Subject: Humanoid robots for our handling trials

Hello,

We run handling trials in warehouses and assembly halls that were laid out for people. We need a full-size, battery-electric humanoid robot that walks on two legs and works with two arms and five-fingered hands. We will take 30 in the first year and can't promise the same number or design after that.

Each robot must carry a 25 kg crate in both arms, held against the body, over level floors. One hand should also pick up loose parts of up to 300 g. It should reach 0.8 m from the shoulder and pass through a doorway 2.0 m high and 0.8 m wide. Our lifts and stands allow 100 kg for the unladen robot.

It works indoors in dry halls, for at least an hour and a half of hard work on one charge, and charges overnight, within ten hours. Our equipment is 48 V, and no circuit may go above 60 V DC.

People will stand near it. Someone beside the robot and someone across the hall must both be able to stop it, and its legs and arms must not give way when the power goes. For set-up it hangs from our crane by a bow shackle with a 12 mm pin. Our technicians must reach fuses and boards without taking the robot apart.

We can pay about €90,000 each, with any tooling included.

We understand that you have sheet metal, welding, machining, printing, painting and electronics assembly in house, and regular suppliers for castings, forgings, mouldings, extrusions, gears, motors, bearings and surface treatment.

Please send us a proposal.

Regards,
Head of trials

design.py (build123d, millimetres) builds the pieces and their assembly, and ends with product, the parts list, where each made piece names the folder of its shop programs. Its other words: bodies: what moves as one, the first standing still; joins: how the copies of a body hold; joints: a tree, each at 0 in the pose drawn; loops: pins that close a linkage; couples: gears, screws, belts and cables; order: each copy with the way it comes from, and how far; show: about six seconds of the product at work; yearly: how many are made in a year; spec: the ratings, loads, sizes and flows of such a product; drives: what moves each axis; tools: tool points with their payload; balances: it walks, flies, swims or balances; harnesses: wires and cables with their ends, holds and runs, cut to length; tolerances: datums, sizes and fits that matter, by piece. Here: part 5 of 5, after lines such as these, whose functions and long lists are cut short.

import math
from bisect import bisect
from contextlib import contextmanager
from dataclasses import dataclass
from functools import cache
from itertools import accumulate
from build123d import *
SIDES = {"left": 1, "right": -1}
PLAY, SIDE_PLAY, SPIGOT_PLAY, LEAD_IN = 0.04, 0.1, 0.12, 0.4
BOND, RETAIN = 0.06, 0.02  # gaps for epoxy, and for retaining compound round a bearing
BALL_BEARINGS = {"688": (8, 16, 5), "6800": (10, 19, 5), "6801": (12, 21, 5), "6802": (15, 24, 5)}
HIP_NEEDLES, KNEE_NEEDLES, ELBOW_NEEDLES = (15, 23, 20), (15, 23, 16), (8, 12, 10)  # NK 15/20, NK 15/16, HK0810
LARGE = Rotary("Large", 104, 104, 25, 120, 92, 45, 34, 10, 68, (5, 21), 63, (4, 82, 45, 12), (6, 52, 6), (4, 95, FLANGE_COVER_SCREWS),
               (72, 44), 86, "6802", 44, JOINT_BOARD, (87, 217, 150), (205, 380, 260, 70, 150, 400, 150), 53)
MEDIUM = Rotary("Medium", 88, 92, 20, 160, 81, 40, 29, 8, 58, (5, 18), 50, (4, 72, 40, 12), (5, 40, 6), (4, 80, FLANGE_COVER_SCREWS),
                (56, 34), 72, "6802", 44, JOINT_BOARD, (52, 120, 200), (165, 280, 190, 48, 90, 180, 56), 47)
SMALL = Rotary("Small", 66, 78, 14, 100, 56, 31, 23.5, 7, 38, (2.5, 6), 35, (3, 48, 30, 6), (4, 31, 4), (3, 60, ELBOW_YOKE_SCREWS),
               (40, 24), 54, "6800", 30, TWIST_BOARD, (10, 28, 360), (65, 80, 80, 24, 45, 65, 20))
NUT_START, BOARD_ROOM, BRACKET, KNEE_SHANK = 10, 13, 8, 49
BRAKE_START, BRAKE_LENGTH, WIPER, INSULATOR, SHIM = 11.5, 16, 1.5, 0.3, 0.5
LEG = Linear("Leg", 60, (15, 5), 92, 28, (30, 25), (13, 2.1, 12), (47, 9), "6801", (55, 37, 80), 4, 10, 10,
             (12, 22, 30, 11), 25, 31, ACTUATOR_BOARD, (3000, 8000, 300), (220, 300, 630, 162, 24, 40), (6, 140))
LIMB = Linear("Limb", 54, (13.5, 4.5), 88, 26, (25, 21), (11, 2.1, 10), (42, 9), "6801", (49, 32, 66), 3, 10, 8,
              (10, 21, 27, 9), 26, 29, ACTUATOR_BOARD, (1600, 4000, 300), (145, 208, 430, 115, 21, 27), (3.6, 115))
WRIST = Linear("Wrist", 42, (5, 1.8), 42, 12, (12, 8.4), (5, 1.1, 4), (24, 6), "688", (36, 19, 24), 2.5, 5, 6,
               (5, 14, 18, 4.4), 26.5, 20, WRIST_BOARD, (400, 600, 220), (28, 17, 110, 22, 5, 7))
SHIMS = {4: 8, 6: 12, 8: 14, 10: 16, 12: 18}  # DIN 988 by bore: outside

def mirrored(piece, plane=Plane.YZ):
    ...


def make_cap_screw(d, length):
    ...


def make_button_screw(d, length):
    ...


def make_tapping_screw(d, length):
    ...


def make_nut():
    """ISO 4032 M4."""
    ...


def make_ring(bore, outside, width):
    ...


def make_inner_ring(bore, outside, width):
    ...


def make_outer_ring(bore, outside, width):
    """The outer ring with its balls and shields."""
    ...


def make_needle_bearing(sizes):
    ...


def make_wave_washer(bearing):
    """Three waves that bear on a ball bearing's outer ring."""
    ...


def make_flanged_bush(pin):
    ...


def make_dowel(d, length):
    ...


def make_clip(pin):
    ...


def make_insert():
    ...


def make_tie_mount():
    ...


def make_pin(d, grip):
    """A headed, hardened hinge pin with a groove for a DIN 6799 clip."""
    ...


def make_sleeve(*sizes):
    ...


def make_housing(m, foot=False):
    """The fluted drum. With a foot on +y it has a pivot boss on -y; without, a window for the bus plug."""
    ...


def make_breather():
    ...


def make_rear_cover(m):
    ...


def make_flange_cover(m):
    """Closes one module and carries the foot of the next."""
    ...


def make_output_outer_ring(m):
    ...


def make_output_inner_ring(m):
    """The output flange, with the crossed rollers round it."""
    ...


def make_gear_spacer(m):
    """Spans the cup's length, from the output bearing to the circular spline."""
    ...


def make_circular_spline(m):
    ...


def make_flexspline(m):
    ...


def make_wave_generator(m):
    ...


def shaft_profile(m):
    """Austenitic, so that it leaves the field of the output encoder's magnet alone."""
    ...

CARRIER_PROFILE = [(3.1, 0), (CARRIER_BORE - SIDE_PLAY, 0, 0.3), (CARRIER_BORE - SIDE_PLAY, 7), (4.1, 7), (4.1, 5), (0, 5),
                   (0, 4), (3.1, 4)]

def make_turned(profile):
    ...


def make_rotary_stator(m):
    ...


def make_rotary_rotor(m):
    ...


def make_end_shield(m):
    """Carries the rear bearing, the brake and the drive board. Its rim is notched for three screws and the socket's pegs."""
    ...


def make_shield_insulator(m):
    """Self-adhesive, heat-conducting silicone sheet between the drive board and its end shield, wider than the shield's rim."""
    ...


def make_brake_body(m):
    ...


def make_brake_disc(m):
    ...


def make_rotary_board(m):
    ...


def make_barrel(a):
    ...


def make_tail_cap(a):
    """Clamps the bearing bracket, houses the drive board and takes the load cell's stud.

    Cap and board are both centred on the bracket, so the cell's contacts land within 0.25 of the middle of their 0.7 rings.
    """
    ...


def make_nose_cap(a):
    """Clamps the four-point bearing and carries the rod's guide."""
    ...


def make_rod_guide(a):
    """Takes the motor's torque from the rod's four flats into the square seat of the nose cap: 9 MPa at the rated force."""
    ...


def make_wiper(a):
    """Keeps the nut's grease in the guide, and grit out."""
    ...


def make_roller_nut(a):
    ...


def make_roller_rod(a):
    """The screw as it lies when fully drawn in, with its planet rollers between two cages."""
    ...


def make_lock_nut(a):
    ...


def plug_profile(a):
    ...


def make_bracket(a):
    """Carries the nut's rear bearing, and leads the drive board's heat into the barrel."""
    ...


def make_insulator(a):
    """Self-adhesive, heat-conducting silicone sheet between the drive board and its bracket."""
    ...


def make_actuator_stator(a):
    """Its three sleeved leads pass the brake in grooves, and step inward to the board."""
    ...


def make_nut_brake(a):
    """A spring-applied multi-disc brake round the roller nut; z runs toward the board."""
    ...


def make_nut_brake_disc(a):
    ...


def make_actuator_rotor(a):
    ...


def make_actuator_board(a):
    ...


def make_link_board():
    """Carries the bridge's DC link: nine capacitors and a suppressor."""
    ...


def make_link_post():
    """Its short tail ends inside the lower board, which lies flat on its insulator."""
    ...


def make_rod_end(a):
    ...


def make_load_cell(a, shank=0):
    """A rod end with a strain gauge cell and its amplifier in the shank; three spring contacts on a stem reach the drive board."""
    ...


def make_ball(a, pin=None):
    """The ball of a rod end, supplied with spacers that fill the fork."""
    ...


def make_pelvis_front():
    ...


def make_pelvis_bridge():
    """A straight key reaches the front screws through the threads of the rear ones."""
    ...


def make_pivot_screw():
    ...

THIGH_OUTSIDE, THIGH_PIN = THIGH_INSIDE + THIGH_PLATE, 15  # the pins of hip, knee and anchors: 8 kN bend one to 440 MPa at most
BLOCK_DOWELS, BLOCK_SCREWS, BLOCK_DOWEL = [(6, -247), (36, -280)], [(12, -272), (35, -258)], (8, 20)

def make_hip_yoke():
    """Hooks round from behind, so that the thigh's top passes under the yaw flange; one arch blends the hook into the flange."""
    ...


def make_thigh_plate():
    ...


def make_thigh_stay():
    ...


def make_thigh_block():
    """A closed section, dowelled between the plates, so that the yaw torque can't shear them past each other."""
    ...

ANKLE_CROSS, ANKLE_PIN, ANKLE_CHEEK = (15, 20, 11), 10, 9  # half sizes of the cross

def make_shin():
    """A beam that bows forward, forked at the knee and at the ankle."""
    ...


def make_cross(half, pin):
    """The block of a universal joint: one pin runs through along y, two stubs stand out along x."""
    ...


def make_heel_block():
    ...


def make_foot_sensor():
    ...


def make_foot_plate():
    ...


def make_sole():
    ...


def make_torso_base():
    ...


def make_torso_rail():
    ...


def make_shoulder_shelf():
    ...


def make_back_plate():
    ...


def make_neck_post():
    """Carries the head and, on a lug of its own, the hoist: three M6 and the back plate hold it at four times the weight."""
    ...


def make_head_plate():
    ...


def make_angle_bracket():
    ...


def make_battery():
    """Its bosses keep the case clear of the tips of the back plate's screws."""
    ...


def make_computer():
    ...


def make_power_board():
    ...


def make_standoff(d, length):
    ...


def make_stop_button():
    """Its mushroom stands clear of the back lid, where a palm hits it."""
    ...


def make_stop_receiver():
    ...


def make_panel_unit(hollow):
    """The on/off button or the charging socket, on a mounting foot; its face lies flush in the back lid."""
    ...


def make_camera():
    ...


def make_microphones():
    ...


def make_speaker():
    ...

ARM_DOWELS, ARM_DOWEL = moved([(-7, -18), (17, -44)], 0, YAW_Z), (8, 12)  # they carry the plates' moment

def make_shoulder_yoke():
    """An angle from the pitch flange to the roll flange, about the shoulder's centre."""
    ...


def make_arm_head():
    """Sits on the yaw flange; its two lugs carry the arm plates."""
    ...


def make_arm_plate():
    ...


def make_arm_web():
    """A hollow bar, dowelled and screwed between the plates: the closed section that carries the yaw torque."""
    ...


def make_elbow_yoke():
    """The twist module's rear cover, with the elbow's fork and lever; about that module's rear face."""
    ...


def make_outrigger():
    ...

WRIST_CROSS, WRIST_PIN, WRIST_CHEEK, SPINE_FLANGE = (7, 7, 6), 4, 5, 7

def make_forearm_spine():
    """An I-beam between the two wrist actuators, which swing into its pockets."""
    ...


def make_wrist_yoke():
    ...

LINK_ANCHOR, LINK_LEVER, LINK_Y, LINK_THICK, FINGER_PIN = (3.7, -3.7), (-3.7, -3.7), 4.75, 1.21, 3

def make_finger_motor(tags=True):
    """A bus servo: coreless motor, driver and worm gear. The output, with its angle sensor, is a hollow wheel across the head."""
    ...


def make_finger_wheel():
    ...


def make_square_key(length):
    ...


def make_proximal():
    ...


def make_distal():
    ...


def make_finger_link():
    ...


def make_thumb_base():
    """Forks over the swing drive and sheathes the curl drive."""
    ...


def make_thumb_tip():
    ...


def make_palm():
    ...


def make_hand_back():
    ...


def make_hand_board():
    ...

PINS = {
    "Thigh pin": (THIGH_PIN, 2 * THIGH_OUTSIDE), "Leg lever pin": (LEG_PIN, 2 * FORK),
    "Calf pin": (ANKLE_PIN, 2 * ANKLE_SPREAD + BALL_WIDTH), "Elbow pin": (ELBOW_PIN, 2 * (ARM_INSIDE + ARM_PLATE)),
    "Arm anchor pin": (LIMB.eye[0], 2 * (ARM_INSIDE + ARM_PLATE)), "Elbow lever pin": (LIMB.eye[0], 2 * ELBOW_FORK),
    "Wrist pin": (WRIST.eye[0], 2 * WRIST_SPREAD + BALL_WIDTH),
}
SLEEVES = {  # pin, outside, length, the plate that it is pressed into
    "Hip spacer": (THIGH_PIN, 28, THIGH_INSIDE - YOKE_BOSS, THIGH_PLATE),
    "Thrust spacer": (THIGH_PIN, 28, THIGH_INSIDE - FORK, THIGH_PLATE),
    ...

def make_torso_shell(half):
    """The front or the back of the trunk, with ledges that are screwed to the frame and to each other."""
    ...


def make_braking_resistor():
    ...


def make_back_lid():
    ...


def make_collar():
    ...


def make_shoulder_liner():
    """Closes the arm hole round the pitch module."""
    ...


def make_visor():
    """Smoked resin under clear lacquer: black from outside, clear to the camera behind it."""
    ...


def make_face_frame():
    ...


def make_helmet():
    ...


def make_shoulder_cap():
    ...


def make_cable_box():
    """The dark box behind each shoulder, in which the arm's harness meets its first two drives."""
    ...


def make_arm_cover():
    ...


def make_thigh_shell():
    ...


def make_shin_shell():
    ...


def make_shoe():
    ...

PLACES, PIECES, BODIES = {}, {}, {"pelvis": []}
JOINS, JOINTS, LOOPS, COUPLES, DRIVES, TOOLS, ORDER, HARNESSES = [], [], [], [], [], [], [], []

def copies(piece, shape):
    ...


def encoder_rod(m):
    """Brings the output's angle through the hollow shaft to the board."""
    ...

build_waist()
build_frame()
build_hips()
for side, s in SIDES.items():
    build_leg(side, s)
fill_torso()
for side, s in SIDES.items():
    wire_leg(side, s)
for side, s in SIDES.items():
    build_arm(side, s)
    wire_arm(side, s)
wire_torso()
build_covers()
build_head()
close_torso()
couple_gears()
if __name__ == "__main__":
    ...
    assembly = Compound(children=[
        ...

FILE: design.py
        *copies("Large end shield", make_end_shield(LARGE)),  # Large end shield
        *copies("Wave washer 6802", make_wave_washer("6802")),  # Wave washer 6802
        *copies("Brake 44 body", make_brake_body(MEDIUM)),  # Brake 44 body
        *copies("Brake 44 disc", make_brake_disc(MEDIUM)),  # Brake 44 disc
        *copies("Screw 2x10", make_cap_screw(2, 10)),  # Screw 2x10
        *copies("Encoder ring 13", make_ring(13 + BOND, 20, 2)),  # Encoder ring 13
        *copies("Large crossed roller outer ring", make_output_outer_ring(LARGE)),  # Large crossed roller outer ring
        *copies("Large crossed roller inner ring", make_output_inner_ring(LARGE)),  # Large crossed roller inner ring
        *copies("Large circular spline", make_circular_spline(LARGE)),  # Large circular spline
        *copies("Large gear spacer", make_gear_spacer(LARGE)),  # Large gear spacer
        *copies("Large flexspline", make_flexspline(LARGE)),  # Large flexspline
        *copies("Large wave generator", make_wave_generator(LARGE)),  # Large wave generator

        *copies("Large output seal", make_ring(LARGE.flange_d, LARGE.flange_d + 3, 2)),  # Large output seal
        *copies("Screw 4x45", make_cap_screw(4, 45)),  # Screw 4x45
        *copies("Large encoder rod", make_dowel(3, encoder_rod(LARGE))),  # Large encoder rod
        *copies("Magnet carrier", make_turned(CARRIER_PROFILE)),  # Magnet carrier
        *copies("Output magnet", make_ring(0, 4, 2)),  # Output magnet
        *copies("Encoder magnet", make_ring(0, 6, 2.5)),  # Encoder magnet
        *copies("Joint board", make_rotary_board(MEDIUM)),  # Joint board
        *copies("Joint board insulator", make_shield_insulator(MEDIUM)),  # Joint board insulator
        *copies("Screw 2x6", make_cap_screw(2, 6)),  # Screw 2x6
        *copies("Large flange cover", make_flange_cover(LARGE)),  # Large flange cover
        *copies("Screw 4x12", make_cap_screw(4, 12)),  # Screw 4x12
        *copies("Large foot housing", make_housing(LARGE, foot=True)),  # Large foot housing
        *copies("Large rear cover", make_rear_cover(LARGE)),  # Large rear cover
        *copies("Button screw 4x12", make_button_screw(4, 12)),  # Button screw 4x12
        *copies("Screw 6x18", make_cap_screw(6, 18)),  # Screw 6x18
        *copies("Screw 6x16", make_cap_screw(6, 16)),  # Screw 6x16
        *copies("Medium foot housing", make_housing(MEDIUM, foot=True)),  # Medium foot housing
        *copies("Medium stator", make_rotary_stator(MEDIUM)),  # Medium stator
        *copies("Medium rotor shaft", make_turned(shaft_profile(MEDIUM))),  # Medium rotor shaft
        *copies("Medium rotor", make_rotary_rotor(MEDIUM)),  # Medium rotor
        *copies("Medium end shield", make_end_shield(MEDIUM)),  # Medium end shield
        *copies("Medium crossed roller outer ring", make_output_outer_ring(MEDIUM)),  # Medium crossed roller outer ring
        *copies("Medium crossed roller inner ring", make_output_inner_ring(MEDIUM)),  # Medium crossed roller inner ring
        *copies("Medium circular spline", make_circular_spline(MEDIUM)),  # Medium circular spline
        *copies("Medium gear spacer", make_gear_spacer(MEDIUM)),  # Medium gear spacer
        *copies("Medium flexspline", make_flexspline(MEDIUM)),  # Medium flexspline
        *copies("Medium wave generator", make_wave_generator(MEDIUM)),  # Medium wave generator
        *copies("Medium output seal", make_ring(MEDIUM.flange_d, MEDIUM.flange_d + 3, 2)),  # Medium output seal
        *copies("Screw 4x40", make_cap_screw(4, 40)),  # Screw 4x40
        *copies("Medium encoder rod", make_dowel(3, encoder_rod(MEDIUM))),  # Medium encoder rod
        *copies("Medium rear cover", make_rear_cover(MEDIUM)),  # Medium rear cover
        *copies("Pelvis front plate", make_pelvis_front()),  # Pelvis front plate
        *copies("Flanged bush 10", make_flanged_bush(10)),  # Flanged bush 10
        *copies("Pelvis bridge", make_pelvis_bridge()),  # Pelvis bridge
        *copies("Screw 6x20", make_cap_screw(6, 20)),  # Screw 6x20
        *copies("Screw 6x22", make_cap_screw(6, 22)),  # Screw 6x22
        *copies("Screw 8x25", make_cap_screw(8, 25)),  # Screw 8x25
        *copies("Pivot screw", make_pivot_screw()),  # Pivot screw
        *copies("Hip yoke", make_hip_yoke()),  # Hip yoke
        *copies("Needle bearing 15x20", make_needle_bearing(HIP_NEEDLES)),  # Needle bearing 15x20
        *copies("Needle bearing 15x16", make_needle_bearing(KNEE_NEEDLES)),  # Needle bearing 15x16
        *copies("Screw 5x20", make_cap_screw(5, 20)),  # Screw 5x20
        *copies("Thigh plate", make_thigh_plate()),  # Thigh plate
        *copies("Thigh stay", make_thigh_stay()),  # Thigh stay
        *copies("Thigh block", make_thigh_block()),  # Thigh block
        *copies("Dowel 8x20", make_dowel(*BLOCK_DOWEL)),  # Dowel 8x20
        *copies("Button screw 5x16", make_button_screw(5, 16)),  # Button screw 5x16
        *copies("Thrust spacer", make_sleeve(*SLEEVES["Thrust spacer"])),  # Thrust spacer
        *copies("Hip spacer", make_sleeve(*SLEEVES["Hip spacer"])),  # Hip spacer
        *copies("Anchor sleeve", make_sleeve(*SLEEVES["Anchor sleeve"])),  # Anchor sleeve
        *copies("Thigh pin", make_pin(*PINS["Thigh pin"])),  # Thigh pin
        *copies("Clip 15", make_clip(15)),  # Clip 15
        *copies("Clip 12", make_clip(12)),  # Clip 12
        *copies("Shin", make_shin()),  # Shin
        *copies("Knee stay", make_sleeve(*SLEEVES["Knee stay"])),  # Knee stay
        *copies("Leg lever pin", make_pin(*PINS["Leg lever pin"])),  # Leg lever pin
        *copies("Leg barrel", make_barrel(LEG)),  # Leg barrel
        *copies("Leg stator", make_actuator_stator(LEG)),  # Leg stator
        *copies("Leg brake body", make_nut_brake(LEG)),  # Leg brake body
        *copies("Leg brake disc", make_nut_brake_disc(LEG)),  # Leg brake disc
        *copies("Leg roller nut", make_roller_nut(LEG)),  # Leg roller nut
        *copies("Leg roller screw", make_roller_rod(LEG)),  # Leg roller screw
        *copies("Leg rotor", make_actuator_rotor(LEG)),  # Leg rotor
        *copies("Leg main bearing outer ring", make_outer_ring(LEG.nut[0], *LEG.main)),  # Leg main bearing outer ring
        *copies("Leg main bearing inner ring", make_inner_ring(LEG.nut[0], *LEG.main)),  # Leg main bearing inner ring
        *copies("Leg lock nut", make_lock_nut(LEG)),  # Leg lock nut
        *copies("Leg nut plug", make_turned(plug_profile(LEG))),  # Leg nut plug
        *copies("Leg bearing bracket", make_bracket(LEG)),  # Leg bearing bracket
        *copies("Bearing 6801 outer ring", make_outer_ring(*BALL_BEARINGS["6801"])),  # Bearing 6801 outer ring
        *copies("Bearing 6801 inner ring", make_inner_ring(*BALL_BEARINGS["6801"])),  # Bearing 6801 inner ring
        *copies("Actuator board", make_actuator_board(LEG)),  # Actuator board
        *copies("Actuator board insulator", make_insulator(LEG)),  # Actuator board insulator
        *copies("Link board", make_link_board()),  # Link board
        *copies("Board pin", make_link_post()),  # Board pin
        *copies("Leg nose cap", make_nose_cap(LEG)),  # Leg nose cap
        *copies("Leg rod guide", make_rod_guide(LEG)),  # Leg rod guide
        *copies("Leg wiper", make_wiper(LEG)),  # Leg wiper
        *copies("Leg tail cap", make_tail_cap(LEG)),  # Leg tail cap
        *copies("Shim 12", make_ring(12 + SIDE_PLAY, SHIMS[12], SHIM)),  # Shim 12
        *copies("Shim 10", make_ring(10 + SIDE_PLAY, SHIMS[10], SHIM)),  # Shim 10
        *copies("Shim 8", make_ring(8 + SIDE_PLAY, SHIMS[8], SHIM)),  # Shim 8
        *copies("Shim 6", make_ring(6 + SIDE_PLAY, SHIMS[6], SHIM)),  # Shim 6
        *copies("Shim 4", make_ring(4 + SIDE_PLAY, SHIMS[4], SHIM)),  # Shim 4
        *copies("Leg load cell", make_load_cell(LEG)),  # Leg load cell
        *copies("Leg load cell ball", make_ball(LEG, THIGH_PIN)),  # Leg load cell ball
        *copies("Leg rod end", make_rod_end(LEG)),  # Leg rod end
        *copies("Leg rod end ball", make_ball(LEG)),  # Leg rod end ball
        *copies("Knee load cell", make_load_cell(LEG, KNEE_SHANK)),  # Knee load cell
        *copies("Knee load cell ball", make_ball(LEG, THIGH_PIN)),  # Knee load cell ball
        *copies("Foot plate", make_foot_plate()),  # Foot plate
        *copies("Foot sensor", make_foot_sensor()),  # Foot sensor
        *copies("Screw 5x12", make_cap_screw(5, 12)),  # Screw 5x12
        *copies("Heel block", make_heel_block()),  # Heel block
        *copies("Ankle cross", make_cross(ANKLE_CROSS, ANKLE_PIN)),  # Ankle cross
        *copies("Dowel 10x60", make_dowel(10, 60)),  # Dowel 10x60
        *copies("Shoe", make_shoe()),  # Shoe
        *copies("Tapping screw 2.9x13", make_tapping_screw(2.9, 13)),  # Tapping screw 2.9x13
        *copies("Sole", make_sole()),  # Sole
        *copies("Dowel 10x20", make_dowel(10, 20)),  # Dowel 10x20
        *copies("Limb barrel", make_barrel(LIMB)),  # Limb barrel
        *copies("Limb stator", make_actuator_stator(LIMB)),  # Limb stator
        *copies("Limb brake body", make_nut_brake(LIMB)),  # Limb brake body
        *copies("Limb brake disc", make_nut_brake_disc(LIMB)),  # Limb brake disc
        *copies("Limb roller nut", make_roller_nut(LIMB)),  # Limb roller nut
        *copies("Limb roller screw", make_roller_rod(LIMB)),  # Limb roller screw
        *copies("Limb rotor", make_actuator_rotor(LIMB)),  # Limb rotor
        *copies("Limb main bearing outer ring", make_outer_ring(LIMB.nut[0], *LIMB.main)),  # Limb main bearing outer ring
        *copies("Limb main bearing inner ring", make_inner_ring(LIMB.nut[0], *LIMB.main)),  # Limb main bearing inner ring
        *copies("Limb lock nut", make_lock_nut(LIMB)),  # Limb lock nut
        *copies("Limb nut plug", make_turned(plug_profile(LIMB))),  # Limb nut plug
        *copies("Limb bearing bracket", make_bracket(LIMB)),  # Limb bearing bracket
        *copies("Limb nose cap", make_nose_cap(LIMB)),  # Limb nose cap
        *copies("Limb rod guide", make_rod_guide(LIMB)),  # Limb rod guide
        *copies("Limb wiper", make_wiper(LIMB)),  # Limb wiper
        *copies("Screw 3x10", make_cap_screw(3, 10)),  # Screw 3x10
        *copies("Limb tail cap", make_tail_cap(LIMB)),  # Limb tail cap
        *copies("Limb load cell", make_load_cell(LIMB)),  # Limb load cell
        *copies("Limb load cell ball", make_ball(LIMB)),  # Limb load cell ball
        *copies("Limb rod end", make_rod_end(LIMB)),  # Limb rod end
        *copies("Limb rod end ball", make_ball(LIMB)),  # Limb rod end ball
        *copies("Calf pin", make_pin(*PINS["Calf pin"])),  # Calf pin
        *copies("Clip 10", make_clip(10)),  # Clip 10
        *copies("Torso base", make_torso_base()),  # Torso base
        *copies("Torso rail", make_torso_rail()),  # Torso rail
        *copies("Screw 5x16", make_cap_screw(5, 16)),  # Screw 5x16
        *copies("Shoulder shelf", make_shoulder_shelf()),  # Shoulder shelf
        *copies("Neck post", make_neck_post()),  # Neck post
        *copies("Back plate", make_back_plate()),  # Back plate
        *copies("Standoff 4x60", make_standoff(4, 60)),  # Standoff 4x60
        *copies("Battery", make_battery()),  # Battery
        *copies("Computer", make_computer()),  # Computer
        *copies("Button screw 3x5", make_button_screw(3, 5)),  # Button screw 3x5
        *copies("Standoff 3x8", make_standoff(3, 8)),  # Standoff 3x8
        *copies("Power board", make_power_board()),  # Power board
        *copies("Button screw 3x6", make_button_screw(3, 6)),  # Button screw 3x6
        *copies("Stop button", make_stop_button()),  # Stop button
        *copies("Stop receiver", make_stop_receiver()),  # Stop receiver
        *copies("Power button", make_panel_unit(1)),  # Power button
        *copies("Charging socket", make_panel_unit(14)),  # Charging socket
        *copies("Shoulder liner", make_shoulder_liner()),  # Shoulder liner
        *copies("Button screw 3x8", make_button_screw(3, 8)),  # Button screw 3x8
        *copies("Tie mount", make_tie_mount()),  # Tie mount
        *copies("Shoulder yoke", make_shoulder_yoke()),  # Shoulder yoke
        *copies("Medium housing", make_housing(MEDIUM)),  # Medium housing
        *copies("Medium flange cover", make_flange_cover(MEDIUM)),  # Medium flange cover
        *copies("Breather", make_breather()),  # Breather
        *copies("Arm head", make_arm_head()),  # Arm head
        *copies("Arm plate", make_arm_plate()),  # Arm plate
        *copies("Arm web", make_arm_web()),  # Arm web
        *copies("Dowel 8x12", make_dowel(*ARM_DOWEL)),  # Dowel 8x12
        *copies("Button screw 5x12", make_button_screw(5, 12)),  # Button screw 5x12
        *copies("Elbow spacer", make_sleeve(*SLEEVES["Elbow spacer"])),  # Elbow spacer
        *copies("Arm sleeve", make_sleeve(*SLEEVES["Arm sleeve"])),  # Arm sleeve
        *copies("Small housing", make_housing(SMALL)),  # Small housing
        *copies("Bearing 6800 outer ring", make_outer_ring(*BALL_BEARINGS["6800"])),  # Bearing 6800 outer ring
        *copies("Bearing 6800 inner ring", make_inner_ring(*BALL_BEARINGS["6800"])),  # Bearing 6800 inner ring
        *copies("Small stator", make_rotary_stator(SMALL)),  # Small stator
        *copies("Small rotor shaft", make_turned(shaft_profile(SMALL))),  # Small rotor shaft
        *copies("Small rotor", make_rotary_rotor(SMALL)),  # Small rotor
        *copies("Small end shield", make_end_shield(SMALL)),  # Small end shield
        *copies("Wave washer 6800", make_wave_washer("6800")),  # Wave washer 6800
        *copies("Brake 30 body", make_brake_body(SMALL)),  # Brake 30 body
        *copies("Brake 30 disc", make_brake_disc(SMALL)),  # Brake 30 disc
        *copies("Encoder ring 8", make_ring(8 + BOND, 16, 2)),  # Encoder ring 8
        *copies("Small crossed roller outer ring", make_output_outer_ring(SMALL)),  # Small crossed roller outer ring
        *copies("Small crossed roller inner ring", make_output_inner_ring(SMALL)),  # Small crossed roller inner ring
        *copies("Small circular spline", make_circular_spline(SMALL)),  # Small circular spline
        *copies("Small gear spacer", make_gear_spacer(SMALL)),  # Small gear spacer
        *copies("Small flexspline", make_flexspline(SMALL)),  # Small flexspline
        *copies("Small wave generator", make_wave_generator(SMALL)),  # Small wave generator
        *copies("Small output seal", make_ring(SMALL.flange_d, SMALL.flange_d + 3, 2)),  # Small output seal
        *copies("Screw 3x30", make_cap_screw(3, 30)),  # Screw 3x30
        *copies("Small encoder rod", make_dowel(3, encoder_rod(SMALL))),  # Small encoder rod
        *copies("Twist board", make_rotary_board(SMALL)),  # Twist board
        *copies("Twist board insulator", make_shield_insulator(SMALL)),  # Twist board insulator
        *copies("Elbow yoke", make_elbow_yoke()),  # Elbow yoke
        *copies("Screw 3x12", make_cap_screw(3, 12)),  # Screw 3x12
        *copies("Needle bearing 8", make_needle_bearing(ELBOW_NEEDLES)),  # Needle bearing 8
        *copies("Outrigger", make_outrigger()),  # Outrigger
        *copies("Button screw 3x10", make_button_screw(3, 10)),  # Button screw 3x10
        *copies("Elbow pin", make_pin(*PINS["Elbow pin"])),  # Elbow pin
        *copies("Clip 8", make_clip(8)),  # Clip 8
        *copies("Arm anchor pin", make_pin(*PINS["Arm anchor pin"])),  # Arm anchor pin
        *copies("Elbow lever pin", make_pin(*PINS["Elbow lever pin"])),  # Elbow lever pin
        *copies("Forearm spine", make_forearm_spine()),  # Forearm spine
        *copies("Flanged bush 4", make_flanged_bush(4)),  # Flanged bush 4
        *copies("Palm left", make_palm()),  # Palm left
        *copies("Finger motor", make_finger_motor()),  # Finger motor
        *copies("Finger worm wheel", make_finger_wheel()),  # Finger worm wheel
        *copies("Finger link", make_finger_link()),  # Finger link
        *copies("Fingertip", make_distal()),  # Fingertip
        *copies("Link pin", make_dowel(2, 10)),  # Link pin
        *copies("Finger", make_proximal()),  # Finger
        *copies("Square key 18", make_square_key(18)),  # Square key 18
        *copies("Finger pin", make_dowel(FINGER_PIN, 16)),  # Finger pin
        *copies("Thumb base", make_thumb_base()),  # Thumb base
        *copies("Thumb motor", make_finger_motor(tags=False)),  # Thumb motor
        *copies("Thumb worm wheel", make_finger_wheel()),  # Thumb worm wheel
        *copies("Thumb tip", make_thumb_tip()),  # Thumb tip
        *copies("Square key 20", make_square_key(20)),  # Square key 20
        *copies("Hand board", make_hand_board()),  # Hand board
        *copies("Wrist yoke", make_wrist_yoke()),  # Wrist yoke
        *copies("Wrist cross", make_cross(WRIST_CROSS, WRIST_PIN)),  # Wrist cross
        *copies("Dowel 4x26", make_dowel(4, 26)),  # Dowel 4x26
        *copies("Dowel 4x10", make_dowel(4, 10)),  # Dowel 4x10
        *copies("Wrist barrel", make_barrel(WRIST)),  # Wrist barrel
        *copies("Wrist stator", make_actuator_stator(WRIST)),  # Wrist stator
        *copies("Wrist roller nut", make_roller_nut(WRIST)),  # Wrist roller nut
        *copies("Wrist roller screw", make_roller_rod(WRIST)),  # Wrist roller screw
        *copies("Wrist rotor", make_actuator_rotor(WRIST)),  # Wrist rotor
        *copies("Wrist main bearing outer ring", make_outer_ring(WRIST.nut[0], *WRIST.main)),  # Wrist main bearing outer ring
        *copies("Wrist main bearing inner ring", make_inner_ring(WRIST.nut[0], *WRIST.main)),  # Wrist main bearing inner ring
        *copies("Wrist lock nut", make_lock_nut(WRIST)),  # Wrist lock nut
        *copies("Wrist nut plug", make_turned(plug_profile(WRIST))),  # Wrist nut plug
        *copies("Wrist bearing bracket", make_bracket(WRIST)),  # Wrist bearing bracket
        *copies("Bearing 688 outer ring", make_outer_ring(*BALL_BEARINGS["688"])),  # Bearing 688 outer ring
        *copies("Bearing 688 inner ring", make_inner_ring(*BALL_BEARINGS["688"])),  # Bearing 688 inner ring
        *copies("Wrist board", make_actuator_board(WRIST)),  # Wrist board
        *copies("Wrist board insulator", make_insulator(WRIST)),  # Wrist board insulator
        *copies("Wrist nose cap", make_nose_cap(WRIST)),  # Wrist nose cap
        *copies("Wrist rod guide", make_rod_guide(WRIST)),  # Wrist rod guide
        *copies("Wrist wiper", make_wiper(WRIST)),  # Wrist wiper
        *copies("Screw 2.5x8", make_cap_screw(2.5, 8)),  # Screw 2.5x8
        *copies("Wrist tail cap", make_tail_cap(WRIST)),  # Wrist tail cap
        *copies("Wrist load cell", make_load_cell(WRIST)),  # Wrist load cell
        *copies("Wrist load cell ball", make_ball(WRIST)),  # Wrist load cell ball
        *copies("Wrist rod end", make_rod_end(WRIST)),  # Wrist rod end
        *copies("Wrist rod end ball", make_ball(WRIST)),  # Wrist rod end ball
        *copies("Wrist pin", make_pin(*PINS["Wrist pin"])),  # Wrist pin
        *copies("Clip 5", make_clip(5)),  # Clip 5
        *copies("Palm right", mirrored(make_palm(), Plane.XZ)),  # Palm right
        *copies("Thigh shell", make_thigh_shell()),  # Thigh shell
        *copies("Button screw 3x12", make_button_screw(3, 12)),  # Button screw 3x12
        *copies("Shin shell", make_shin_shell()),  # Shin shell
        *copies("Upper arm cover", make_arm_cover()),  # Upper arm cover
        *copies("Hand back left", make_hand_back()),  # Hand back left
        *copies("Tapping screw 2.9x9.5", make_tapping_screw(2.9, 9.5)),  # Tapping screw 2.9x9.5
        *copies("Hand back right", mirrored(make_hand_back(), Plane.XZ)),  # Hand back right
        *copies("Collar", make_collar()),  # Collar
        *copies("Shoulder cap left", make_shoulder_cap()),  # Shoulder cap left
        *copies("Cable box", make_cable_box()),  # Cable box
        *copies("Shoulder cap right", mirrored(make_shoulder_cap())),  # Shoulder cap right
        *copies("Head plate", make_head_plate()),  # Head plate
        *copies("Camera", make_camera()),  # Camera
        *copies("Microphone array", make_microphones()),  # Microphone array
        *copies("Speaker", make_speaker()),  # Speaker
        *copies("Angle bracket", make_angle_bracket()),  # Angle bracket
        *copies("Face frame", make_face_frame()),  # Face frame
        *copies("Visor", make_visor()),  # Visor
        *copies("Helmet", make_helmet()),  # Helmet
        *copies("Button screw 4x10", make_button_screw(4, 10)),  # Button screw 4x10
        *copies("Back shell", make_torso_shell("back")),  # Back shell
        *copies("Chest shell", make_torso_shell("front")),  # Chest shell
        *copies("Insert", make_insert()),  # Insert
        *copies("Back lid", make_back_lid()),  # Back lid
        *copies("Braking resistor", make_braking_resistor()),  # Braking resistor
        *copies("Nut 4", make_nut()),  # Nut 4
    ])


def pair(**angles):
    return {f"{side} {joint.replace('_', ' ')}": angle for side in SIDES for joint, angle in angles.items()}


def grasp(curl):
    return pair(index_finger=curl, middle_finger=curl, ring_finger=curl, little_finger=curl, thumb_curl=curl / 2)


def stride(lifted, standing):
    return {f"{lifted} hip pitch": 42, f"{lifted} knee": 55, f"{lifted} ankle pitch": 10, f"{lifted} hip roll": 5,
            f"{lifted} hip yaw": 12, f"{lifted} ankle roll": 5, f"{lifted} shoulder pitch": -20, f"{lifted} elbow": 10,
            **{f"{standing} {joint}": 0 for joint in LEG_JOINTS}, f"{standing} shoulder pitch": 20, f"{standing} elbow": 40,
            "waist roll": 5 * SIDES[lifted]}


LEG_JOINTS = ("hip pitch", "knee", "ankle pitch", "hip roll", "hip yaw", "ankle roll")
REST = {drive["joint"]: 0 for drive in DRIVES}
SHOW = [
    (stride("left", "right"), 0.9),
    (stride("right", "left"), 0.9),
    ({**{f"right {joint}": 0 for joint in LEG_JOINTS}, "waist roll": 0, **grasp(-14),
      **pair(shoulder_pitch=25, shoulder_roll=4, elbow=40, wrist_flexion=-15, thumb_swing=-30)}, 1),
    ({**grasp(42), **pair(shoulder_roll=-10, arm_yaw=-8, wrist_flexion=5, thumb_swing=5)}, 0.7),
    ({**pair(shoulder_pitch=35, elbow=80, wrist_deviation=20, forearm_twist=25), "waist yaw": 35}, 1.2),
    ({**grasp(-14), **pair(shoulder_pitch=25, shoulder_roll=4, elbow=40, wrist_deviation=0, forearm_twist=0)}, 0.9),
    (REST, 1),
]
POSES = [REST | pose for pose in accumulate((move for move, _ in SHOW), dict.__or__)]

product = {
    "name": "Kepler Forerunner K1 humanoid robot",
    "yearly": 30,  # an estimate for a pilot series
    "pieces": PIECES,
    "bodies": BODIES,
    "joins": JOINS,
    "joints": JOINTS,
    "loops": LOOPS,
    "couples": COUPLES,
    "drives": DRIVES,
    "tools": TOOLS,
    "balances": True,
    "order": ORDER,
    "harnesses": HARNESSES,
    # Each thigh and upper arm is first screwed up dry, and a reamer is run through its dowel holes; its pieces then stay a set
    "tolerances": {"together": [["Thigh plate", "Thigh block"], ["Arm plate", "Arm head"], ["Arm plate", "Arm web"]]},
    "show": [{"move": pose, "seconds": seconds} for pose, (_, seconds) in zip(POSES, SHOW)],
    "spec": {"size": [None, None, 1780], "grams": 85000, "volts": 48},
}
